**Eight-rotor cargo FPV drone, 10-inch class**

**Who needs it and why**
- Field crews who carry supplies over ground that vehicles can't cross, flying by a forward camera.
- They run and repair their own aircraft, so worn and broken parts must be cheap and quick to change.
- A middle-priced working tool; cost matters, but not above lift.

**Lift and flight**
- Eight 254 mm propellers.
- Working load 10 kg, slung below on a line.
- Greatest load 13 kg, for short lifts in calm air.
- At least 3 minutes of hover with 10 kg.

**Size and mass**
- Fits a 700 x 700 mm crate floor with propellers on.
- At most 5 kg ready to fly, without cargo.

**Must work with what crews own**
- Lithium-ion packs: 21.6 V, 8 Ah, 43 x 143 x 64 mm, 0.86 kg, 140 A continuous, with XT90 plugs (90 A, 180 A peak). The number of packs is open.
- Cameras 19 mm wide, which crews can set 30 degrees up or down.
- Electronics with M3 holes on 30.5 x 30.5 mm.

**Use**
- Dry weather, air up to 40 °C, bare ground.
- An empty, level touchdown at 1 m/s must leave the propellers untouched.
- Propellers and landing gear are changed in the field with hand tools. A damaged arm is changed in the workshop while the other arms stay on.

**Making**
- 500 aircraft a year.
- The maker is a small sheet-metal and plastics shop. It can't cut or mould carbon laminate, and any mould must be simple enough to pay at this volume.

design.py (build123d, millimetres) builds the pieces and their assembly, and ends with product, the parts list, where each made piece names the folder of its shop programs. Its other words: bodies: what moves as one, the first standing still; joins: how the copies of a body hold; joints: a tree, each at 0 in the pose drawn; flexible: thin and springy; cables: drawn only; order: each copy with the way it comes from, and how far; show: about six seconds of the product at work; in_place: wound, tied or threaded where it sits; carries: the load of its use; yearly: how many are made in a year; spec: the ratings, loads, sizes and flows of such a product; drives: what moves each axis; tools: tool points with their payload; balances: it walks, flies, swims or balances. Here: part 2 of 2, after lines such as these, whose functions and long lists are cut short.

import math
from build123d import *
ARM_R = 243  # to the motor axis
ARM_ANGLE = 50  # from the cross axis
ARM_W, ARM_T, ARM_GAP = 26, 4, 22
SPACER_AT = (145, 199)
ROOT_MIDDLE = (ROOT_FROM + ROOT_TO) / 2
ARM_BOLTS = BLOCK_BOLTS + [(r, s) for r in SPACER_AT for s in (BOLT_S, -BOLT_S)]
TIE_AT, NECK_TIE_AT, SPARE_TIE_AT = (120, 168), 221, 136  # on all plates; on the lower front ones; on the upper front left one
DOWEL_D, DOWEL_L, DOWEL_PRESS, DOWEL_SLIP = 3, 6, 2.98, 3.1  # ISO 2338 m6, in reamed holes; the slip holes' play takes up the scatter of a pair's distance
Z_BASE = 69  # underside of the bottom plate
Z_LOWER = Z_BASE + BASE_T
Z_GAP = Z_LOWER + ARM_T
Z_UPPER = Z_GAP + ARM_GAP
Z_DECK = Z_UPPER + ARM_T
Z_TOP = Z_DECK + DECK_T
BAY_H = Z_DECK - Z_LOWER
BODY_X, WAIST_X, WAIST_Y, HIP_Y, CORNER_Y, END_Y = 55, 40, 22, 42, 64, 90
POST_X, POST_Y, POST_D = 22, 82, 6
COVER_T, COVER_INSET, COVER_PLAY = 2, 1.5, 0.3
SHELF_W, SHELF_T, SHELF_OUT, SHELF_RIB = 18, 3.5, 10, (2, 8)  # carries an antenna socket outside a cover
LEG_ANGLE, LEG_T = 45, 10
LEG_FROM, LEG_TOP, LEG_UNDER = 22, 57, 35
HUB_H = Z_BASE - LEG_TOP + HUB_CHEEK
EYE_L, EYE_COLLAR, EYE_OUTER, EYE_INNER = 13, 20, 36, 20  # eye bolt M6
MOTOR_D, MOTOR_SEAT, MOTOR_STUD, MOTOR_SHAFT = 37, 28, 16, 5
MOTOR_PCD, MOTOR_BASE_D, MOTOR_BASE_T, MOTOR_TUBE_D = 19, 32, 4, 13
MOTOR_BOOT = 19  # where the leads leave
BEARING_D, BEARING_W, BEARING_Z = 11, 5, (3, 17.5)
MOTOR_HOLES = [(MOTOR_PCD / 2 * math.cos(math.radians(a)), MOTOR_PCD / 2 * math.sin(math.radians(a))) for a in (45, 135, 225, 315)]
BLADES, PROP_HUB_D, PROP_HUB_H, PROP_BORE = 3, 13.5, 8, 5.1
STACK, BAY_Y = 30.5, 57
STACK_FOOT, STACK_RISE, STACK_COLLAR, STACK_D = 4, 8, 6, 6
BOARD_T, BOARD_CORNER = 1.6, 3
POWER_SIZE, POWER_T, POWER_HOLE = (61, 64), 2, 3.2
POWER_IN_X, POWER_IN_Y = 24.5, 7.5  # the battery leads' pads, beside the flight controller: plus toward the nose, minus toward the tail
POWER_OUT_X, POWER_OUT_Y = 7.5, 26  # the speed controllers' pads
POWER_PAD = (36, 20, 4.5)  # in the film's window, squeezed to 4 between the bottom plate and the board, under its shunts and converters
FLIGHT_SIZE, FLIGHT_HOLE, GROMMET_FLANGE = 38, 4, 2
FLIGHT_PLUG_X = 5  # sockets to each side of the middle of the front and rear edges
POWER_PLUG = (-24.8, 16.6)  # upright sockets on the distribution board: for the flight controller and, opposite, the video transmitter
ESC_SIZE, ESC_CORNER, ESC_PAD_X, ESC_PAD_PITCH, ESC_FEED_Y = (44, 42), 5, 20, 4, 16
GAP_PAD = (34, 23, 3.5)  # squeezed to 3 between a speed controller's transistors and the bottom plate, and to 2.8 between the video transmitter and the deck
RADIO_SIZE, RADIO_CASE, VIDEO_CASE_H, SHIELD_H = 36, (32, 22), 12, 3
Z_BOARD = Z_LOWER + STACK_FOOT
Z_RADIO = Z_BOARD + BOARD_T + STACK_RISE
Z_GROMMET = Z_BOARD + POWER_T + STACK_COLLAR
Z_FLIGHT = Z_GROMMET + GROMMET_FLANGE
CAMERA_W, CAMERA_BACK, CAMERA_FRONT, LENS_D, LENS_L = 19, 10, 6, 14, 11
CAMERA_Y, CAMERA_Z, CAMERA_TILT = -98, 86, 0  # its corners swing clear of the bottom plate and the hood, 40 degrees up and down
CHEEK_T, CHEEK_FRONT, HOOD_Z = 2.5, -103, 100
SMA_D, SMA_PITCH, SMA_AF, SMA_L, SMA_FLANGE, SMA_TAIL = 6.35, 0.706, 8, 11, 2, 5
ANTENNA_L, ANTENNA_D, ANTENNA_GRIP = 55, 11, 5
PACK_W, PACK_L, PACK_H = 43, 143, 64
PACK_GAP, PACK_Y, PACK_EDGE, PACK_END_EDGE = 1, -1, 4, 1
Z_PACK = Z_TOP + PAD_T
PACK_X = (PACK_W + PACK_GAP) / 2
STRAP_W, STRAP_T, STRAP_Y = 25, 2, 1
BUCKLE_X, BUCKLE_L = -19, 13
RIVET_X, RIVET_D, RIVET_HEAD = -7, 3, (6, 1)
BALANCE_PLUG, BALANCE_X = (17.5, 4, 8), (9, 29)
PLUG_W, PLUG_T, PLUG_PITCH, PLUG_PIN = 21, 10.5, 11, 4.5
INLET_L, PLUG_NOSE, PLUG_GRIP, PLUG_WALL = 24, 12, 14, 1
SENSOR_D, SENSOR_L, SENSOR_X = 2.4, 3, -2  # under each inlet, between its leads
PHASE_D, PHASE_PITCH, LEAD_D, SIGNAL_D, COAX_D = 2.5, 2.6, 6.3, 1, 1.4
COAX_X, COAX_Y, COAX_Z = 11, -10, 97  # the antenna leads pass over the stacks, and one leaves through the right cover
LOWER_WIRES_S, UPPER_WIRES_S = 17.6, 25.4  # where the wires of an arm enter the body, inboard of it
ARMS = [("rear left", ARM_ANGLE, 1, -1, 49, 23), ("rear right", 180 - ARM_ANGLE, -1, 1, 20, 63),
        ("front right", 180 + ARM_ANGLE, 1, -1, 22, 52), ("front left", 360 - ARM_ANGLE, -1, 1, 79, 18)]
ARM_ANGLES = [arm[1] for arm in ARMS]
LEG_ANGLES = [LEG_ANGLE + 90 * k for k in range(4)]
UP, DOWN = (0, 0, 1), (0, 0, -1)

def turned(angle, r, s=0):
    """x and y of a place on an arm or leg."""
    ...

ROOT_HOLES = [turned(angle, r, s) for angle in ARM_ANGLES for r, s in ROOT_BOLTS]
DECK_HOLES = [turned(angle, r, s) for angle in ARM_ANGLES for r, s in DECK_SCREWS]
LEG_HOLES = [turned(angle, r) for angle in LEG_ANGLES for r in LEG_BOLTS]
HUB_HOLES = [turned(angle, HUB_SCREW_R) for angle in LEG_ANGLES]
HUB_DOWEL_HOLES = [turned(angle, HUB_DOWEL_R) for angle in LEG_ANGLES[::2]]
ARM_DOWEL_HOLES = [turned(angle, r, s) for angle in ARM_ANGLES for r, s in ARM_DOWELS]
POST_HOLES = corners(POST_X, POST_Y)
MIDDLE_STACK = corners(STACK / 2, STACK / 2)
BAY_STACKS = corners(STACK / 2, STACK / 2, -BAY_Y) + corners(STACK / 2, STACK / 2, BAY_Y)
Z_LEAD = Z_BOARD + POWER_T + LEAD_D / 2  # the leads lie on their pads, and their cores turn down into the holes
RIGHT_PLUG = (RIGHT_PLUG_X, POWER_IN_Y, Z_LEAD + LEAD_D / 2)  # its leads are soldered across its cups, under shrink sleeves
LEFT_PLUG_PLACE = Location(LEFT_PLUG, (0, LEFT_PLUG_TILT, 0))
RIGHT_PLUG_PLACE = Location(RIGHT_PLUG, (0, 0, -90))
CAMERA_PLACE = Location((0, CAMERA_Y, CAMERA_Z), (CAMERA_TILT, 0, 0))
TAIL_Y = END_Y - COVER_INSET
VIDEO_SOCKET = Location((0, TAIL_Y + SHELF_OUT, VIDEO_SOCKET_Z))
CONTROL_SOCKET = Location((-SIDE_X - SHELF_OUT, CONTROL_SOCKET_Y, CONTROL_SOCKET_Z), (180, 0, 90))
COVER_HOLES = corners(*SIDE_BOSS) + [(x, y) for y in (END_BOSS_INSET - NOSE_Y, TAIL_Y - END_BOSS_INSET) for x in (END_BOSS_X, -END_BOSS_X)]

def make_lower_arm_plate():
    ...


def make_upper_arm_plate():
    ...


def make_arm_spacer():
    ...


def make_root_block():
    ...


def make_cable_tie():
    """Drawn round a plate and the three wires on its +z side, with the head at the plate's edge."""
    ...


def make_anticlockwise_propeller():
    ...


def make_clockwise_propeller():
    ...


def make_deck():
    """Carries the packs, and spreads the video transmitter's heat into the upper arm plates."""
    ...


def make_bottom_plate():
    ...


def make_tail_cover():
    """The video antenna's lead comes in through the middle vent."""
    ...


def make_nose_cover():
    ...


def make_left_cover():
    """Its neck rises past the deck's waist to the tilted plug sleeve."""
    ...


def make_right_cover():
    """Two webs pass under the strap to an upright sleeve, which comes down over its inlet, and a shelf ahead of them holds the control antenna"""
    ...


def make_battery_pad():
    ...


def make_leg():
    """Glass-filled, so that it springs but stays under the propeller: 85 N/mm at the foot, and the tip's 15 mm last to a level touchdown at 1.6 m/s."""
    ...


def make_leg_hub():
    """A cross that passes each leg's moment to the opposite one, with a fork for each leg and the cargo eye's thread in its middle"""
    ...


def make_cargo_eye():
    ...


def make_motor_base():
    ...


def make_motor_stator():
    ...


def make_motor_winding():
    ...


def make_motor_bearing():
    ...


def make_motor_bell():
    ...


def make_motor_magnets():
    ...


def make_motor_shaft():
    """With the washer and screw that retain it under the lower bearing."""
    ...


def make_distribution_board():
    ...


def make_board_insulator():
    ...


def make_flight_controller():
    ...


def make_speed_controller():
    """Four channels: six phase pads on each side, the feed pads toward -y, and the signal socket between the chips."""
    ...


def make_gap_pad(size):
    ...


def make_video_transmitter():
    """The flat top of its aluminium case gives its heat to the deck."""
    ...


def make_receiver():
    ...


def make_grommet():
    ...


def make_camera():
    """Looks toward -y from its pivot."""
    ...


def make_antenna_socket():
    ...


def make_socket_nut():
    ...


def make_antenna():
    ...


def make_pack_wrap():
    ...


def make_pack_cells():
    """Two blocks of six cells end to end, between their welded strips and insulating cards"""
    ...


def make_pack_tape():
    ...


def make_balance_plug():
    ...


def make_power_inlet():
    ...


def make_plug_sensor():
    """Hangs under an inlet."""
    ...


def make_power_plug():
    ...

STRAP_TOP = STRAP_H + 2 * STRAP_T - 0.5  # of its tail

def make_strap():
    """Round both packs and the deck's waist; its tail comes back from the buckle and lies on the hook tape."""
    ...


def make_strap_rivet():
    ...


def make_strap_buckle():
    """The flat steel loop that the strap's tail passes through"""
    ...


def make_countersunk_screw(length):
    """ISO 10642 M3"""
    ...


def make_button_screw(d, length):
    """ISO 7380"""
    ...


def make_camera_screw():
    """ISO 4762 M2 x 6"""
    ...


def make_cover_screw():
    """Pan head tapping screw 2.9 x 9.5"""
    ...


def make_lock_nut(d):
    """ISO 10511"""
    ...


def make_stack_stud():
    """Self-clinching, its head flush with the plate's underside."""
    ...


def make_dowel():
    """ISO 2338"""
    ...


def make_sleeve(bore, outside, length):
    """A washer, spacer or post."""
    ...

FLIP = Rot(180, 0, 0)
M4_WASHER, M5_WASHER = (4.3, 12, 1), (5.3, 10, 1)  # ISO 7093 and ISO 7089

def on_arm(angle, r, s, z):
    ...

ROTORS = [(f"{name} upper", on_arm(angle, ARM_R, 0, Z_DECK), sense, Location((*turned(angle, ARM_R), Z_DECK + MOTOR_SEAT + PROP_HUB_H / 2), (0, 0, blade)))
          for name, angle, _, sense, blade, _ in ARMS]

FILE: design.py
ROTORS += [(f"{name} lower", on_arm(angle, ARM_R, 0, Z_LOWER) * FLIP, -sense, Location((*turned(angle, ARM_R), Z_LOWER - MOTOR_SEAT - PROP_HUB_H / 2), (0, 0, blade)))
           for name, angle, _, sense, _, blade in ARMS]
MOTORS = [rotor[1] for rotor in ROTORS]
PACKS = [Pos(x, PACK_Y, Z_PACK) for x in (PACK_X, -PACK_X)]
PLUGS = [LEFT_PLUG_PLACE, RIGHT_PLUG_PLACE]
SOCKETS = [VIDEO_SOCKET, CONTROL_SOCKET]
FRONT_BAY, REAR_BAY = Location((0, -BAY_Y, 0), (0, 0, 180)), Pos(0, BAY_Y, 0)
PACK_REAR, PACK_TOP = PACK_Y + PACK_L / 2, Z_PACK + PACK_H


def tie_place(angle, inboard, r, z, wires_above):
    """The head lies outboard."""
    return on_arm(angle, r, 0, z + ARM_T / 2) * Rot(0, 0 if wires_above else 180, 0) * Rot(0, 0, 180 if inboard > 0 else 0)


def arm_ties(name):
    """The plate and the place of each tie on an arm."""
    ties = [(plate, r) for plate in ("Lower", "Upper") for r in TIE_AT]
    return ties + [("Lower", NECK_TIE_AT)] * name.startswith("front") + [("Upper", SPARE_TIE_AT)] * (name == "front left")


# Each tie: the number of its arm, its plate and its place
TIES = [(k, plate, tie_place(angle, inboard, r, Z_UPPER if plate == "Upper" else Z_LOWER, plate == "Upper" and name.startswith("front")))
        for k, (name, angle, inboard, *_) in enumerate(ARMS) for plate, r in arm_ties(name)]


# ---------------------------------------------------------------- wiring

def wire(d, finish, way, bend):
    """A wire along the corners of its way, each rounded to the radius bend."""
    way = [Vector(p) for p in way]
    runs = [(b - a).normalized() for a, b in zip(way, way[1:])]
    stations = [(way[0], runs[0])]
    for corner, before, after in zip(way[1:], runs, runs[1:]):
        half = math.radians(before.get_angle(after)) / 2
        reach = max(bend * math.tan(half), 1.2)
        stations += [(corner - before * reach, before),
                     (corner + (after - before).normalized() * reach * math.tan(half / 2), (before + after).normalized()),
                     (corner + after * reach, after)]
    stations.append((way[-1], runs[-1]))
    stations = [s for s, following in zip(stations, stations[1:]) if (s[0] - following[0]).length > 1] + stations[-1:]
    return {"d": d, "finish": finish, "through": [["frame", [round(v, 2) for v in p], [round(v, 3) for v in t]] for p, t in stations]}


def abreast(way, apart):
    """The way of a wire that lies beside another, seen from above."""
    normals = [Vector(a[1] - b[1], b[0] - a[0]).normalized() for a, b in zip(way, way[1:])]
    return [Vector(p) + (m + n) * (apart / (1 + m.dot(n))) for p, m, n in zip(way, normals[:1] + normals, normals + normals[-1:])]


def phase_wires(name, angle, inboard, upper):
    """Three wires from a motor's boot to its speed controller's pads. The way is r, s inboard, z."""
    lift = PHASE_D / 2 + 0.1
    above, inside, below, pad = Z_DECK + lift, Z_UPPER - lift, Z_LOWER - lift, Z_BOARD + BOARD_T + 0.3 + PHASE_D / 2
    boot = ARM_R - MOTOR_BOOT
    if not upper:
        way = [(boot, 0, below), (117, 0, below), (105, LOWER_WIRES_S, below), (92, LOWER_WIRES_S, Z_LOWER + 4), (70, LOWER_WIRES_S, pad + 0.5), (52, LOWER_WIRES_S, pad)]
    elif name.startswith("front"):
        way = [(boot, 0, above), (113, 0, above), (100, 18, above), (89, UPPER_WIRES_S, Z_DECK - 5), (72, UPPER_WIRES_S, pad + 1), (61, UPPER_WIRES_S, pad)]
    else:
        way = [(boot, 0, above), (217, 0, above), (203, 18, above), (191, 18, inside), (176, 0, inside), (113, 0, inside), (97, UPPER_WIRES_S, inside), (85, UPPER_WIRES_S, inside), (72, UPPER_WIRES_S, pad + 1), (61, UPPER_WIRES_S, pad)]
    wires = []
    for k, colour in zip((-1, 0, 1), ("black silicone", "#7a1f2a silicone", "black silicone")):
        points = abreast(way, k * PHASE_PITCH)
        end = points[-1]
        points[-1] = Vector((ESC_PAD_X + end.Y * math.sin(math.radians(ARM_ANGLE))) / math.cos(math.radians(ARM_ANGLE)), end.Y, end.Z)
        wires.append(wire(PHASE_D, colour, [(*turned(angle, p.X, inboard * p.Y), p.Z) for p in points], 8.5))
    return wires


RED, BLACK = "#c0282e silicone", "black silicone"
LEAD_BEND, SIGNAL_BEND = 3 * LEAD_D, 3.5 * SIGNAL_D
LEAD_LOOP = {1: [(98, 60, 112), (89, 76, 66)], -1: [(113, 85, 114), (79, 72, 66)]}  # the spare length of the left inlet's leads, beside the rear left arm
LEAD_TURN_X = 44  # where the leads straighten, to pass square through the side covers
PACK_LEAD_X = 14  # where they leave the packs


def at(place, x, y, z):
    return tuple((place * Pos(x, y, z)).position)


def battery_leads(pole, colour):
    """Plus (1) or minus (-1): from each pack to its plug, from each inlet to the distribution board, and on to both speed controllers."""
    y, pad_y, top = -pole * PLUG_PITCH / 2, -pole * POWER_IN_Y, INLET_L + PLUG_GRIP
    rear, z = PACK_REAR + LEAD_BEND + 1, PACK_TOP - 15 + 4 * pole
    over, under = at(RIGHT_PLUG_PLACE, 0, y, top + LEAD_BEND + 1), at(RIGHT_PLUG_PLACE, 0, y, -LEAD_D / 2)
    ways = [[(PACK_LEAD_X, PACK_REAR, z - 4), (PACK_LEAD_X, rear, z - 4), (58 - 8 * pole, rear, PACK_TOP - 8 + 2 * pole), at(LEFT_PLUG_PLACE, 0, y, top + 34 + pole), at(LEFT_PLUG_PLACE, 0, y, top)],
            [(-PACK_LEAD_X, PACK_REAR, z), (-PACK_LEAD_X, rear, z), (-PACK_LEAD_X - 2 * LEAD_BEND - 2, rear, z), over, at(RIGHT_PLUG_PLACE, 0, y, top)],
            [at(LEFT_PLUG_PLACE, 0, y, 0), at(LEFT_PLUG_PLACE, 0, y, -31 - pole), *LEAD_LOOP[pole], (LEAD_TURN_X, pad_y, Z_LEAD), (POWER_IN_X, pad_y, Z_LEAD)],
            [under, *[(-LEAD_TURN_X, pad_y, Z_LEAD)] * (pole > 0), (-POWER_IN_X, pad_y, Z_LEAD)]]
    ways += [[at(bay, pole * POWER_OUT_X, POWER_OUT_Y - BAY_Y, Z_LEAD), at(bay, pole * POWER_OUT_X, -ESC_FEED_Y, Z_LEAD)] for bay in (FRONT_BAY, REAR_BAY)]
    return [wire(LEAD_D, colour, way, LEAD_BEND) for way in ways]


def harnesses():
    """The camera's ribbon and both antenna leads have a loop of 40 mm or more, so that their covers can be drawn off."""
    plug_z, radio_z, edge, socket_z = Z_FLIGHT + BOARD_T + 1.5, Z_RADIO + BOARD_T + 1.5, FLIGHT_SIZE / 2, Z_BOARD + POWER_T + 4.3
    x, y = POWER_PLUG
    back, ahead = CAMERA_Y + CAMERA_BACK + 4, -BAY_Y - RADIO_SIZE / 2 - 3
    ways = [[(x, y, socket_z), (x, y, plug_z), (x - 3, 0, plug_z), (-edge, 0, plug_z)],
            [(-x, -y, socket_z), (-x, -y, plug_z), (7, -32, plug_z), at(FRONT_BAY, -7, -17.15, radio_z)],
            [at(CAMERA_PLACE, 0, CAMERA_BACK, 0), (0, back, CAMERA_Z), (14, back + 2, CAMERA_Z), (14, back + 2, COAX_Z), (-14, ahead, COAX_Z), (-14, ahead, radio_z), (0, ahead, radio_z),
             at(FRONT_BAY, 0, 17, radio_z)]]
    for bay in (FRONT_BAY, REAR_BAY):
        ways += [[at(bay, *p) for p in ((FLIGHT_PLUG_X, edge - BAY_Y, plug_z), (FLIGHT_PLUG_X, -33, plug_z), (0, -24, Z_RADIO - 1.3), (0, -14, Z_RADIO - 1.3), (0, -9, Z_BOARD + 3.2), (0, -4.15, Z_BOARD + 3.2))],
                 [at(bay, -FLIGHT_PLUG_X, edge - BAY_Y, plug_z), at(bay, -FLIGHT_PLUG_X + 2, -17.15, radio_z)]]
    # The plug sensors' wires, to the distribution board. The left one is long enough to lift its inlet over the sleeve
    sensor_pad = Z_BOARD + POWER_T + SIGNAL_D / 2
    ways += [[at(LEFT_PLUG_PLACE, SENSOR_X, 0, -SENSOR_L), (51.3, 26, 115), (51.3, 27.5, 86), (51.3, -12, 86), (43, -12, 86), (43, 0, 86), (36, 0, 81.5), (28, 0, sensor_pad)],
             [at(RIGHT_PLUG_PLACE, SENSOR_X, 0, -SENSOR_L), at(RIGHT_PLUG_PLACE, SENSOR_X, 0, Z_BOARD - RIGHT_PLUG[2]), (-35, POWER_IN_Y, Z_BOARD), (-34, 0, sensor_pad + 0.5), (-28, 0, sensor_pad)]]
    end, wide, inner = -SMA_FLANGE - SMA_TAIL, RADIO_CASE[0] / 2 + 6, TAIL_Y - COVER_T - 4
    video, control = [at(place, 0, 0, end - 6) for place in SOCKETS]
    coax = [[(RADIO_CASE[0] / 2, -BAY_Y, COAX_Z), (wide, -BAY_Y, COAX_Z), (wide, -41, COAX_Z), (COAX_X, -32, COAX_Z), (COAX_X, 40, COAX_Z), (wide, 50, COAX_Z), (wide, 62, COAX_Z),
             (-COAX_X, 62, COAX_Z), (-COAX_X, 73, COAX_Z), (0, inner, COAX_Z), (0, inner, video[2]), video, at(VIDEO_SOCKET, 0, 0, end)],
            [(0, BAY_Y, Z_RADIO + BOARD_T + SHIELD_H + COAX_D / 2), (0, 46, Z_RADIO + BOARD_T + SHIELD_H + COAX_D / 2), (-COAX_X, 32, COAX_Z), (-COAX_X, 12, COAX_Z), (4, 12, COAX_Z),
             (4, COAX_Y, COAX_Z), (-WAIST_X - 3, COAX_Y, COAX_Z), control, at(CONTROL_SOCKET, 0, 0, end)]]
    plug_y = PACK_REAR + BALANCE_PLUG[1] / 2
    balance = [[(x, plug_y, PACK_TOP + 3), (x, plug_y, PACK_TOP + 8), (x - 4, plug_y + 9, PACK_TOP + 8), (start, plug_y + 9, PACK_TOP - 6.5), (start, PACK_REAR, PACK_TOP - 6.5)]
               for x, start in zip(BALANCE_X, (-PACK_LEAD_X, PACK_X + 6))]
    return ([wire(SIGNAL_D, "#d8b030 silicone", way, SIGNAL_BEND) for way in ways] + [wire(COAX_D, BLACK, way, 3 * COAX_D) for way in coax]
            + [wire(SIGNAL_D, "white silicone", way, SIGNAL_BEND) for way in balance])


CABLES = [w for name, angle, inboard, *_ in ARMS for upper in (True, False) for w in phase_wires(name, angle, inboard, upper)]
CABLES += battery_leads(1, RED) + battery_leads(-1, BLACK) + harnesses()


# ---------------------------------------------------------------- assembly

def copies(piece, count, group=0):
    """The names of one group of a piece's copies."""
    return [f"{piece}-{group * count + k + 1}" for k in range(count)]


def thread(male, d, pitch, start, end):
    return {"male": male, "d": d, "pitch": pitch, "from": list(start), "to": list(end)}


def put(names, way, travel):
    return {"put": names if isinstance(names, list) else [names], "from": [round(v, 4) for v in way], "travel": travel}


MOTOR = "brushless outrunner motor 3115, 900 KV, shaft 5, 25.2 V 58 A"
PACK = "lithium-ion battery pack 6S2P of tabless 21700 cells, 21.6 V 8000 mAh, 140 A, 180 A peak, with balance lead"
STRAP = "hook-and-loop battery strap 25 x 400 with steel buckle"
BASE_PINS = copies("Stack stud", 12) + copies("Arm dowel", 8) + copies("Hub dowel", 2)
PROPELLERS = [f"{'Anticlockwise' if sense > 0 else 'Clockwise'} propeller-{sum(r[2] == sense for r in ROTORS[:k + 1])}" for k, (_, _, sense, _) in enumerate(ROTORS)]


def motor(k):
    return [f"Motor {part}-{k + 1}" for part in ("base", "stator", "winding", "bell", "magnets", "shaft")] + copies("Motor bearing", 2, k)


def arm_steps(k):
    """The motors go on their plates first, since their screw heads end up inside the arm."""
    return [{"group": f"upper plate {k + 1}", "steps": [{"put": [f"Upper arm plate-{k + 1}"]}, put(motor(k), UP, 20), put(copies("Motor screw", 4, k), DOWN, 20)]},
            {"group": f"arm {k + 1}", "steps": [
                {"put": [f"Lower arm plate-{k + 1}"]}, put(motor(k + 4), DOWN, 20), put(copies("Motor screw", 4, k + 4), UP, 20),
                put(copies("Arm spacer", 2, k) + [f"Root block-{k + 1}"], UP, 30), put(f"@upper plate {k + 1}", UP, 30),
                put(copies("Arm bolt", len(ARM_BOLTS), k), UP, 45), put(copies("Arm nut", len(ARM_BOLTS), k), DOWN, 15),
                {"put": [f"Cable tie-{n + 1}" for n, tie in enumerate(TIES) if tie[0] == k], "in_place": "tied"}]}]


def pack(k):
    return [f"Pack wrap-{k + 1}", f"Pack cells-{k + 1}"]


if __name__ == "__main__":
    upper_plate, lower_plate, spacer, root_block, tie, leg = make_upper_arm_plate(), make_lower_arm_plate(), make_arm_spacer(), make_root_block(), make_cable_tie(), make_leg()
    base, stator, winding, bearing = make_motor_base(), make_motor_stator(), make_motor_winding(), make_motor_bearing()
    bell, magnets, shaft = make_motor_bell(), make_motor_magnets(), make_motor_shaft()
    anticlockwise, clockwise = make_anticlockwise_propeller(), make_clockwise_propeller()
    arm_bolt, root_bolt, short_screw = [make_countersunk_screw(length) for length in (35, 40, 8)]
    motor_screw, leg_bolt, camera_screw, cover_screw = make_button_screw(3, 8), make_button_screw(4, 30), make_camera_screw(), make_cover_screw()
    m3_nut, m5_nut, stud, dowel = make_lock_nut(3), make_lock_nut(5), make_stack_stud(), make_dowel()
    m4_washer, m5_washer, post, collar = make_sleeve(*M4_WASHER), make_sleeve(*M5_WASHER), make_sleeve(3, POST_D, BAY_H), make_sleeve(3, STACK_D, STACK_COLLAR)
    foot, riser, grommet, speed_controller = make_sleeve(3.2, STACK_D, STACK_FOOT), make_sleeve(3.2, STACK_D, STACK_RISE), make_grommet(), make_speed_controller()
    gap_pad, socket, socket_nut, antenna = make_gap_pad(GAP_PAD), make_antenna_socket(), make_socket_nut(), make_antenna()
    wrap, cells, balance_plug, inlet, plug = make_pack_wrap(), make_pack_cells(), make_balance_plug(), make_power_inlet(), make_power_plug()
    plug_sensor = make_plug_sensor()
    assembly = Compound(children=[
        Location((0, 0, Z_BASE)) * make_bottom_plate(),  # Bottom plate-1
        Location((0, 0, Z_DECK)) * make_deck(),  # Deck-1
        Location((0, 0, Z_LOWER)) * make_nose_cover(),  # Nose cover-1
        Location((0, 0, Z_LOWER)) * make_tail_cover(),  # Tail cover-1
        Location((0, 0, Z_LOWER)) * make_left_cover(),  # Left cover-1
        Location((0, 0, Z_LOWER)) * make_right_cover(),  # Right cover-1
        *[Pos(x, y, Z_BASE) * FLIP * cover_screw for x, y in COVER_HOLES],  # Cover screw
        *[Pos(x, y, Z_LOWER) * post for x, y in POST_HOLES],  # Post
        *[place * short_screw for place in [Pos(x, y, Z_BASE) * FLIP for x, y in POST_HOLES] + [Pos(x, y, Z_TOP) for x, y in POST_HOLES]],  # Post screw
        *[on_arm(angle, 0, 0, Z_LOWER) * lower_plate for angle in ARM_ANGLES],  # Lower arm plate
        *[on_arm(angle, 0, 0, Z_UPPER) * upper_plate for angle in ARM_ANGLES],  # Upper arm plate
        *[on_arm(angle, r, 0, Z_GAP) * spacer for angle in ARM_ANGLES for r in SPACER_AT],  # Arm spacer
        *[on_arm(angle, ROOT_MIDDLE, 0, Z_GAP) * root_block for angle in ARM_ANGLES],  # Root block
        *[on_arm(angle, r, s, Z_DECK) * arm_bolt for angle in ARM_ANGLES for r, s in ARM_BOLTS],  # Arm bolt
        *[on_arm(angle, r, s, Z_LOWER) * FLIP * m3_nut for angle in ARM_ANGLES for r, s in ARM_BOLTS],  # Arm nut
        *[Pos(x, y, Z_TOP) * short_screw for x, y in DECK_HOLES],  # Deck screw
        *[Pos(x, y, Z_DECK) * root_bolt for x, y in ROOT_HOLES],  # Root bolt
        *[Pos(x, y, Z_BASE) * FLIP * m3_nut for x, y in ROOT_HOLES],  # Root nut
        *[Pos(x, y, Z_BASE) * dowel for x, y in ARM_DOWEL_HOLES],  # Arm dowel
        *[place * tie for *_, place in TIES],  # Cable tie
        *[place * base for place in MOTORS],  # Motor base
        *[place * stator for place in MOTORS],  # Motor stator
        *[place * winding for place in MOTORS],  # Motor winding
        *[place * Pos(0, 0, z) * bearing for place in MOTORS for z in BEARING_Z],  # Motor bearing
        *[place * bell for place in MOTORS],  # Motor bell
        *[place * magnets for place in MOTORS],  # Motor magnets
        *[place * shaft for place in MOTORS],  # Motor shaft
        *[place * Pos(x, y, -ARM_T) * FLIP * motor_screw for place in MOTORS for x, y in MOTOR_HOLES],  # Motor screw
        *[place * anticlockwise for _, _, sense, place in ROTORS if sense > 0],  # Anticlockwise propeller
        *[place * clockwise for _, _, sense, place in ROTORS if sense < 0],  # Clockwise propeller
        *[place * Pos(0, 0, MOTOR_SEAT + PROP_HUB_H) * m5_washer for place in MOTORS],  # Propeller washer
        *[place * Pos(0, 0, MOTOR_SEAT + PROP_HUB_H + M5_WASHER[2]) * m5_nut for place in MOTORS],  # Propeller nut
        Location((0, 0, Z_BASE - HUB_H), (0, 0, LEG_ANGLE)) * make_leg_hub(),  # Leg hub-1
        *[Pos(x, y, Z_LOWER - DOWEL_L) * dowel for x, y in HUB_DOWEL_HOLES],  # Hub dowel
        *[Pos(x, y, Z_LOWER) * short_screw for x, y in HUB_HOLES],  # Hub screw
        *[Rot(0, 0, angle) * Location((0, LEG_T / 2, 0), (90, 0, 0)) * leg for angle in LEG_ANGLES],  # Leg
        *[Pos(x, y, LEG_UNDER - M4_WASHER[2]) * FLIP * leg_bolt for x, y in LEG_HOLES],  # Leg bolt
        *[Pos(x, y, LEG_UNDER) * FLIP * m4_washer for x, y in LEG_HOLES],  # Leg washer
        Location((0, 0, LEG_TOP), (180, 0, 0)) * make_cargo_eye(),  # Cargo eye-1
        *[Pos(x, y, Z_BASE) * stud for x, y in BAY_STACKS + MIDDLE_STACK],  # Stack stud
        *[Pos(x, y, Z_LOWER) * foot for x, y in BAY_STACKS + MIDDLE_STACK],  # Stack foot
        *[Pos(x, y, Z_BOARD + BOARD_T) * riser for x, y in BAY_STACKS],  # Stack riser
        *[Pos(x, y, Z_BOARD + POWER_T) * collar for x, y in MIDDLE_STACK],  # Stack collar
        *[Pos(x, y, Z_GROMMET) * grommet for x, y in MIDDLE_STACK],  # Grommet
        *[place * m3_nut for place in [Pos(x, y, Z_RADIO + BOARD_T) for x, y in BAY_STACKS] + [Pos(x, y, Z_FLIGHT + BOARD_T + GROMMET_FLANGE) for x, y in MIDDLE_STACK]],  # Stack nut
        Location((0, 0, Z_LOWER)) * make_board_insulator(),  # Board insulator-1
        Location((0, 0, Z_LOWER)) * make_gap_pad(POWER_PAD),  # Board gap pad-1
        Location((0, 0, Z_BOARD)) * make_distribution_board(),  # Distribution board-1
        Location((0, 0, Z_FLIGHT)) * make_flight_controller(),  # Flight controller-1
        *[bay * Pos(0, 0, z) * gap_pad for bay, z in ((FRONT_BAY, Z_LOWER), (REAR_BAY, Z_LOWER), (FRONT_BAY, Z_RADIO + BOARD_T + VIDEO_CASE_H))],  # Gap pad
        *[bay * Pos(0, 0, Z_BOARD) * speed_controller for bay in (FRONT_BAY, REAR_BAY)],  # Speed controller
        FRONT_BAY * Pos(0, 0, Z_RADIO) * make_video_transmitter(),  # Video transmitter-1
        REAR_BAY * Pos(0, 0, Z_RADIO) * make_receiver(),  # Receiver-1
        CAMERA_PLACE * make_camera(),  # Camera-1
        *[Location((side * (CAMERA_W / 2 + CHEEK_T), CAMERA_Y, CAMERA_Z), (0, side * 90, 0)) * camera_screw for side in (1, -1)],  # Camera screw
        *[place * socket for place in SOCKETS],  # Antenna socket
        *[place * Pos(0, 0, SHELF_T) * socket_nut for place in SOCKETS],  # Socket nut
        *[place * Pos(0, 0, SMA_L - ANTENNA_GRIP) * antenna for place in SOCKETS],  # Antenna
        Location((0, PACK_Y, Z_TOP)) * make_battery_pad(),  # Battery pad-1
        *[place * wrap for place in PACKS],  # Pack wrap
        *[place * Pos(0, 0, PACK_H / 2) * cells for place in PACKS],  # Pack cells
        Location((0, PACK_Y, PACK_TOP)) * make_pack_tape(),  # Pack tape-1
        *[Pos(x, PACK_REAR + BALANCE_PLUG[1] / 2, PACK_TOP - 1) * balance_plug for x in BALANCE_X],  # Balance plug
        *[place * inlet for place in PLUGS],  # Power inlet
        *[place * Pos(SENSOR_X, 0, 0) * plug_sensor for place in PLUGS],  # Plug sensor
        *[place * Pos(0, 0, INLET_L) * plug for place in PLUGS],  # Power plug
        Location((0, STRAP_Y, Z_DECK)) * make_strap(),  # Strap-1
        Location((BUCKLE_X, STRAP_Y, PACK_TOP)) * make_strap_buckle(),  # Strap buckle-1
        Location((RIVET_X, STRAP_Y, Z_DECK + STRAP_TOP)) * make_strap_rivet(),  # Strap rivet-1
    ])

product = {
    "name": "Coaxial eight-rotor cargo FPV drone",
    "yearly": 500,
    "pieces": {
        "Upper arm plate": {"folder": "upper_arm_plate", "material": "aluminium 7075-T6", "finish": "#c99484 anodised aluminium"},
        "Lower arm plate": {"folder": "lower_arm_plate", "material": "aluminium 7075-T6", "finish": "#c9d2da anodised aluminium"},
        "Arm spacer": {"folder": "arm_spacer", "material": "PA6-GF30", "finish": "black plastic"},
        "Root block": {"folder": "root_block", "material": "PA6-GF30", "finish": "black plastic"},
        "Bottom plate": {"folder": "bottom_plate", "material": "aluminium 6061-T6", "finish": "black anodised aluminium"},
        "Deck": {"folder": "deck", "material": "aluminium 6061-T6", "finish": "#5e2c28 anodised aluminium"},
        "Nose cover": {"folder": "nose_cover", "material": "PA12", "finish": "black plastic"},
        "Tail cover": {"folder": "tail_cover", "material": "PA12", "finish": "black plastic"},
        "Left cover": {"folder": "left_cover", "material": "PA12", "finish": "black plastic"},
        "Right cover": {"folder": "right_cover", "material": "PA12", "finish": "black plastic"},
        "Leg": {"folder": "leg", "material": "PA6-GF30", "finish": "black plastic"},
        "Leg hub": {"folder": "leg_hub", "material": "aluminium 6061-T6", "finish": "black anodised aluminium"},
        "Anticlockwise propeller": {"folder": "anticlockwise_propeller", "material": "PA6-GF30", "finish": "#35383c plastic"},
        "Clockwise propeller": {"folder": "clockwise_propeller", "material": "PA6-GF30", "finish": "#35383c plastic"},
        "Battery pad": {"folder": "battery_pad", "material": "rubber EPDM", "finish": "black rubber"},
        "Board insulator": {"folder": "board_insulator", "material": "PET", "finish": "black plastic"},
        "Distribution board": {"folder": "distribution_board", "material": "FR4", "finish": "green"},
        "Flight controller": {"folder": "flight_controller", "material": "FR4", "finish": "green"},
        "Motor base": {"bought": MOTOR, "material": "aluminium 7075", "finish": "black anodised", "grams": 9,
                       "threads": [thread(False, 3, 0.5, (x, y, 0), (x, y, MOTOR_BASE_T)) for x, y in MOTOR_HOLES]},
        "Motor stator": {"bought": MOTOR, "material": "silicon steel", "finish": "grey steel", "grams": 35},
        "Motor winding": {"bought": MOTOR, "material": "copper", "finish": "copper", "grams": 20},
        "Motor bearing": {"bought": MOTOR, "material": "bearing steel", "finish": "steel", "grams": 2},
        "Motor bell": {"bought": MOTOR, "material": "aluminium and steel", "finish": "black anodised", "grams": 23},
        "Motor magnets": {"bought": MOTOR, "material": "neodymium", "finish": "nickel", "grams": 16},
        "Motor shaft": {"bought": MOTOR, "material": "stainless steel", "finish": "steel", "grams": 7,
                        "threads": [thread(True, MOTOR_SHAFT, 0.8, (0, 0, MOTOR_SEAT), (0, 0, MOTOR_SEAT + MOTOR_STUD))]},
        "Speed controller": {"bought": "four-channel brushless speed controller, 25.2 V, 4 x 70 A, holes 30.5", "material": "FR4", "finish": "black plastic", "grams": 22},
        "Gap pad": {"bought": "thermal gap pad 34 x 23 x 3.5, 3 W/mK, insulating, self-adhesive", "material": "silicone", "finish": "grey rubber", "grams": 7},
        "Board gap pad": {"bought": "thermal gap pad 36 x 20 x 4.5, 3 W/mK, insulating, self-adhesive", "material": "silicone", "finish": "grey rubber", "grams": 8},
        "Video transmitter": {"bought": "digital video transmitter in an aluminium case, 7 to 26 V 9 W, with 5 V camera supply, holes 30.5", "material": "aluminium and FR4", "finish": "black anodised", "grams": 24},
        "Receiver": {"bought": "encrypted control link receiver, 5 V 1 W, holes 30.5", "material": "FR4", "finish": "tin", "grams": 9},
        "Camera": {"bought": "digital FPV camera, 19 mm, 5 V 1 W", "material": "aluminium", "finish": "black plastic", "grams": 9,
                   "threads": [thread(False, 2, 0.4, (side * CAMERA_W / 2, 0, 0), (side * (CAMERA_W / 2 - 4.5), 0, 0)) for side in (1, -1)]},
        "Antenna socket": {"bought": "SMA bulkhead socket on a coaxial lead", "material": "brass", "finish": "gold", "grams": 3, "threads": [thread(True, SMA_D, SMA_PITCH, (0, 0, 0), (0, 0, SMA_L))]},
        "Socket nut": {"bought": "SMA panel nut 1/4-36", "material": "brass", "finish": "gold", "grams": 0.4, "threads": [thread(False, SMA_D, SMA_PITCH, (0, 0, 0), (0, 0, SMA_FLANGE))]},
        "Antenna": {"bought": "stub antenna with SMA plug", "material": "ABS and brass", "finish": "black plastic", "grams": 6, "threads": [thread(False, SMA_D, SMA_PITCH, (0, 0, 0), (0, 0, ANTENNA_GRIP))]},
        "Pack wrap": {"bought": PACK, "material": "metallised shrink film", "finish": "#c8cacf aluminium", "grams": 20},
        "Pack cells": {"bought": PACK, "material": "lithium-ion cells 21700", "finish": "nickel", "grams": 840},
        "Pack tape": {"bought": "self-adhesive silver cloth tape, 22 wide", "material": "fabric", "finish": "#d4d6da plastic", "grams": 0.6},
        "Balance plug": {"bought": "JST XH plug, 7 poles", "material": "PA66", "finish": "white plastic", "grams": 1},
        "Power inlet": {"bought": "XT90 male connector, 90 A, 180 A peak", "material": "PA66 and brass", "finish": "#d9b43c plastic", "grams": 7},
        "Plug sensor": {"bought": "NTC thermistor 10 kOhm, epoxy bead 2.4 x 3, on insulated wires", "material": "epoxy", "finish": "black plastic", "grams": 0.1},
        "Power plug": {"bought": "XT90-S anti-spark female connector, 90 A, 180 A peak", "material": "PA66 and brass", "finish": "#d9b43c plastic", "grams": 8},
        "Strap": {"bought": STRAP, "material": "fabric", "finish": "#2e2c30 fabric", "grams": 12},
        "Strap buckle": {"bought": STRAP, "material": "stainless steel", "finish": "stainless steel", "grams": 6},
        "Strap rivet": {"bought": STRAP, "material": "stainless steel", "finish": "stainless steel", "grams": 0.3},
        "Cable tie": {"bought": "cable tie 2.5 x 100, nylon, 80 N", "material": "pa66", "finish": "black nylon", "grams": 0.3, "flexible": True},
        "Cargo eye": {"bought": "eye bolt M6, 75 kg, steel C15E, zinc-plated", "material": "forged steel C15E", "finish": "zinc steel", "grams": 45, "threads": [thread(True, 6, 1, (0, 0, -EYE_L), (0, 0, 0))]},
        "Post": {"bought": "aluminium round spacer M3 x 30, threaded, outside 6", "material": "aluminium", "finish": "plain aluminium", "grams": 1.82, "threads": [thread(False, 3, 0.5, (0, 0, 0), (0, 0, BAY_H))]},
        "Stack collar": {"bought": "aluminium round spacer M3 x 6, threaded, outside 6", "material": "aluminium", "finish": "plain aluminium", "grams": 0.36, "threads": [thread(False, 3, 0.5, (0, 0, 0), (0, 0, STACK_COLLAR))]},
        "Stack foot": {"bought": "round spacer M3 x 4, bore 3.2, outside 6, nylon", "material": "pa6", "finish": "natural white nylon", "grams": 0.09},
        "Stack riser": {"bought": "round spacer M3 x 8, bore 3.2, outside 6, nylon", "material": "pa6", "finish": "natural white nylon", "grams": 0.18},
        "Grommet": {"bought": "damping grommet M3 for a 4 mm hole, 1.6 mm board", "material": "silicone", "finish": "#c04020 rubber", "grams": 0.1},
        "Arm bolt": {"bought": "ISO10642 M3x35", "finish": "blackened steel"},
        "Root bolt": {"bought": "ISO10642 M3x40", "finish": "blackened steel"},
        "Stack stud": {"bought": "STUD M3x25"},
        "Arm dowel": {"bought": "ISO2338 3x6", "finish": "stainless steel"},
        "Hub dowel": {"bought": "ISO2338 3x6", "finish": "stainless steel"},
        "Hub screw": {"bought": "ISO10642 M3x8", "finish": "blackened steel"},

        "Post screw": {"bought": "ISO10642 M3x8", "finish": "blackened steel"},
        "Deck screw": {"bought": "ISO10642 M3x8", "finish": "blackened steel"},
        "Motor screw": {"bought": "ISO7380 M3x8", "finish": "blackened steel"},
        "Leg bolt": {"bought": "ISO7380 M4x30", "finish": "blackened steel"},
        "Camera screw": {"bought": "ISO4762 M2x6", "finish": "blackened steel"},
        "Cover screw": {"bought": "TAPPING 2.9x9.5"},
        "Arm nut": {"bought": "ISO10511 M3"},
        "Root nut": {"bought": "ISO10511 M3"},
        "Stack nut": {"bought": "ISO10511 M3"},
        "Propeller nut": {"bought": "ISO10511 M5", "finish": "blackened steel"},
        "Leg washer": {"bought": "large or penny washer ISO7093 M4, 12 x 1, zinc steel", "material": "mild steel", "finish": "zinc steel", "grams": 0.77},
        "Propeller washer": {"bought": "ISO7089 M5", "finish": "blackened steel"},
    },
    "bodies": {"frame": ["Bottom plate-1"],
               **{f"{name} rotor": [f"{piece}-{k + 1}" for piece in ("Motor bell", "Motor magnets", "Motor shaft", "Propeller washer", "Propeller nut")] + [PROPELLERS[k]]
                  for k, (name, *_) in enumerate(ROTORS)}},
    "joins": [["Battery pad-1", "Deck-1", "glue"], ["Power inlet-1", "Left cover-1", "glue"], ["Power inlet-2", "Right cover-1", "glue"],
              *[[piece, "Bottom plate-1", "glue"] for piece in copies("Gap pad", 2) + ["Board insulator-1", "Board gap pad-1"]], ["Gap pad-3", "Video transmitter-1", "glue"],
              *[["Pack tape-1", wrap, "glue"] for wrap in copies("Pack wrap", 2)],
              *[[f"Plug sensor-{k}", f"Power inlet-{k}", "glue"] for k in (1, 2)],
              *[[pin, "Bottom plate-1", "press"] for pin in BASE_PINS],  # pressed in after anodising
              *[[f"Power plug-{k}", f"Power inlet-{k}", "press"] for k in (1, 2)],  # sprung contacts that a hand pulls apart
              *[[f"Balance plug-{k}", "Pack wrap-1", "glue"] for k in (1, 2)],  # on their own leads, under tape that peels off for charging
              *[["Strap-1", piece, "tie"] for piece in ("Pack wrap-1", "Pack wrap-2", "Deck-1")],  # drawn tight through its buckle and closed on hook tape
              *[[f"Cable tie-{n + 1}", f"{plate} arm plate-{k + 1}", "tie"] for n, (k, plate, _) in enumerate(TIES)]],
    "joints": [{"name": name, "type": "hinge", "on": "frame", "moves": f"{name} rotor", "at": list(place.position), "axis": [0, 0, sense]} for name, place, sense, _ in ROTORS],
    # 900 rpm/V is 0.0106 N m an ampere: 40 A rated, 58 A peak. The propeller takes that at 13000 rpm standing still, and 14000 in flight.
    # Four coaxial pairs lift 150 N at the rated torque and 210 N at the peak: 10 kg (141 N in all) is the working load, and 13 kg (171 N) a short lift in calm air
    "drives": [{"joint": name, "by": [f"Motor stator-{k + 1}", f"Motor magnets-{k + 1}"], "rated": 0.42, "peak": 0.6, "speed": 84000} for k, (name, *_) in enumerate(ROTORS)],
    "tools": [{"on": "Cargo eye-1", "at": [0, 0, LEG_TOP - (EYE_OUTER + EYE_INNER) / 2], "payload_kg": 10}],
    "balances": True,
    # Battery rail: two 6S packs in parallel, 21.6 V (25.2 V full); 190 A in hover with 10 kg, 250 A in a short lift of 13 kg.
    #   8 AWG leads and an XT90 pair from each pack to the distribution board, 8 AWG jumpers on to each speed controller. The plugs stand in open air; 10 kg asks 95 A of each, just over its 90 A, for the four minutes that the packs last.
    #   A thermistor under each inlet reports over the distribution board and its seven-way harness to the flight controller, which lands before the plug overheats. The heating test sets the limit.
    #   Each pack has its own shunts and amplifier on the distribution board. From them the flight controller holds each pack to 180 A for 10 s, which caps the motors' sum,
    #   warns of current from one pack into the other, and refuses take-off unless both share the idling current.
    #   The packs and this rail have no fuse or cut-off, which would stop all rotors in flight; the flight controller lands at 19.2 V, corrected for sag, before deep discharge.
    #   A 26 V surge diode clamps at 42 V, under the 50 V capacitors and the 65 V converters. The board's 14 W of loss at 250 A goes through its gap pad into the bottom plate.
    # Motors: 40 A rated, 58 A peak, three soldered 16 AWG wires each; the four front ones on the front speed controller, the four rear ones on the rear one (70 A a channel).
    #   No brakes or encoders: the controllers read the back-EMF and report speed and current over their six-way harnesses to the flight controller.
    #   Each controller's 15 W of loss goes through its gap pad into the bottom plate and the arms.
    # 12 V rail: the distribution board's second fused converter, 0.85 A, from a five-way socket to the video transmitter, which feeds the camera over its ribbon.
    #   The transmitter's 8 W of loss goes through its gap pad into the deck and the upper arm plates: about 30 K in still air.
    # 5 V rail: the distribution board's fused converter, 0.5 A, over the only seven-way harness to the flight controller, and from there over a four-way harness to the receiver.
    # 3.3 V rail: the flight controller's regulator, 0.2 A, for its processor, gyroscope, accelerometer and barometer. A surge array guards its USB socket.
    #   The 5 V rail and the USB socket each feed the regulator through a diode, so that USB powers nothing but the flight controller.
    # Stop: the pilot's arming switch over the receiver; loss of the link starts a landing; pulling the two plugs isolates everything.
    "cables": CABLES,
    # Screws that have no lock nut go into metal with threadlocker: the motors', posts', deck's, hub's, eye's, legs' and camera's. The legs' take 1 N m, which is 14 MPa under their washers
    "order": [
        *[step for k in range(4) for step in arm_steps(k)],
        {"group": "nose", "steps": [{"put": ["Nose cover-1"]}, put("Camera-1", (0, -1, 0), 30), put("Camera screw-1", (1, 0, 0), 15), put("Camera screw-2", (-1, 0, 0), 15)]},
        {"group": "tail", "steps": [{"put": ["Tail cover-1"]}, put("Antenna socket-1", DOWN, 20), put("Socket nut-1", UP, 20)]},
        {"group": "right side", "steps": [{"put": ["Right cover-1"]}, put("Antenna socket-2", UP, 20), put("Socket nut-2", DOWN, 20)]},
        {"group": "flight controller", "steps": [{"put": ["Flight controller-1"]}, put(copies("Grommet", 4), UP, 10)]},  # squeezed through their holes
        {"group": "left inlet", "steps": [{"put": ["Power inlet-1"]}, put("Plug sensor-1", -LEFT_PLUG_PLACE.z_axis.direction, 10)]},
        {"put": ["Bottom plate-1"]}, put(copies("Stack stud", 12) + copies("Hub dowel", 2), DOWN, 35), put(copies("Arm dowel", 8), UP, 10),
        put("Leg hub-1", DOWN, 20), put(copies("Hub screw", 4), UP, 20), put(copies("Post", 4), UP, 10), put(copies("Post screw", 4), DOWN, 20),
        put("Board insulator-1", UP, 30), put(copies("Stack foot", 12), UP, 30), put(copies("Gap pad", 2) + ["Board gap pad-1"], UP, 30),
        # These come as one loom, soldered on a preheater with their jumpers and both inlets' leads and sensors, tested, and the joints varnished
        put(["Distribution board-1", "Power inlet-2"] + copies("Speed controller", 2), UP, 30), put("Plug sensor-2", DOWN, 10), put(copies("Stack collar", 4), UP, 30),
        *[put(f"@arm {k + 1}", UP, 40) for k in range(4)], put(copies("Root bolt", 12), UP, 50), put(copies("Root nut", 12), DOWN, 30),  # then the phase wires are soldered, with nothing over their pads
        put("Left cover-1", UP, 40), put("@right side", UP, 70), put("@nose", (0, -1, 0), 40), put("@tail", (0, 1, 0), 40), put(copies("Cover screw", 8), DOWN, 20),
        put("@left inlet", LEFT_PLUG_PLACE.z_axis.direction, 15),  # on its leads, which pass the sleeve's slit
        put(copies("Stack riser", 8), UP, 30), put("@flight controller", UP, 30), put(["Video transmitter-1", "Receiver-1"], UP, 30), put(copies("Stack nut", 12), UP, 15),
        put("Gap pad-3", UP, 15),  # the harnesses, the ribbon and both antenna leads are plugged in now, from above
        {"put": ["Deck-1"], "path": [[0, 0, 3], [0, 12, 0], [0, 0, 60]]}, put(copies("Deck screw", 8), UP, 20), put(copies("Post screw", 4, 1), UP, 20),
        put("Antenna-1", UP, 15), put("Antenna-2", DOWN, 15),
        put("Battery pad-1", UP, 20), put(pack(0), UP, 80), put(pack(1), UP, 80), put("Pack tape-1", UP, 10), put(copies("Balance plug", 2), (0, 1, 0), 10),
        {"put": ["Strap-1"], "in_place": "threaded"}, put(["Strap buckle-1", "Strap rivet-1"], UP, 15),  # these are fixed to the strap and come with it
        put(PROPELLERS[:4], UP, 25), put(copies("Propeller washer", 4), UP, 15), put(copies("Propeller nut", 4), UP, 15),
        put(PROPELLERS[4:], DOWN, 25), put(copies("Propeller washer", 4, 1), DOWN, 15), put(copies("Propeller nut", 4, 1), DOWN, 15),
        put("Cargo eye-1", DOWN, 20), put(copies("Leg", 4), DOWN, 50), put(copies("Leg washer", 8), DOWN, 40), put(copies("Leg bolt", 8), DOWN, 75),
        put("Power plug-1", LEFT_PLUG_PLACE.z_axis.direction, 20), put("Power plug-2", UP, 20),
    ],
    "show": [{"move": {name: 360 for name, *_ in ROTORS[:4]}, "seconds": 1},
             {"move": {name: 720 for name, *_ in ROTORS}, "seconds": 1},
             {"move": {name: 4320 for name, *_ in ROTORS}, "seconds": 4, "steady": True}],
    "carries": [{"on": ["Cargo eye-1"], "newtons": 128}],  # the greatest slung load, 13 kg
    "spec": {"grams": 4000, "volts": 21.6, "watts": 4100,
             "loads": [{"on": f"Motor base-{k + 1}", "newtons": 38, "way": [0, 0, 1], "at": list(place.position)} for k, place in enumerate(MOTORS) if k % 4 == 0]},  # both motors of one arm; all four arms are alike
}
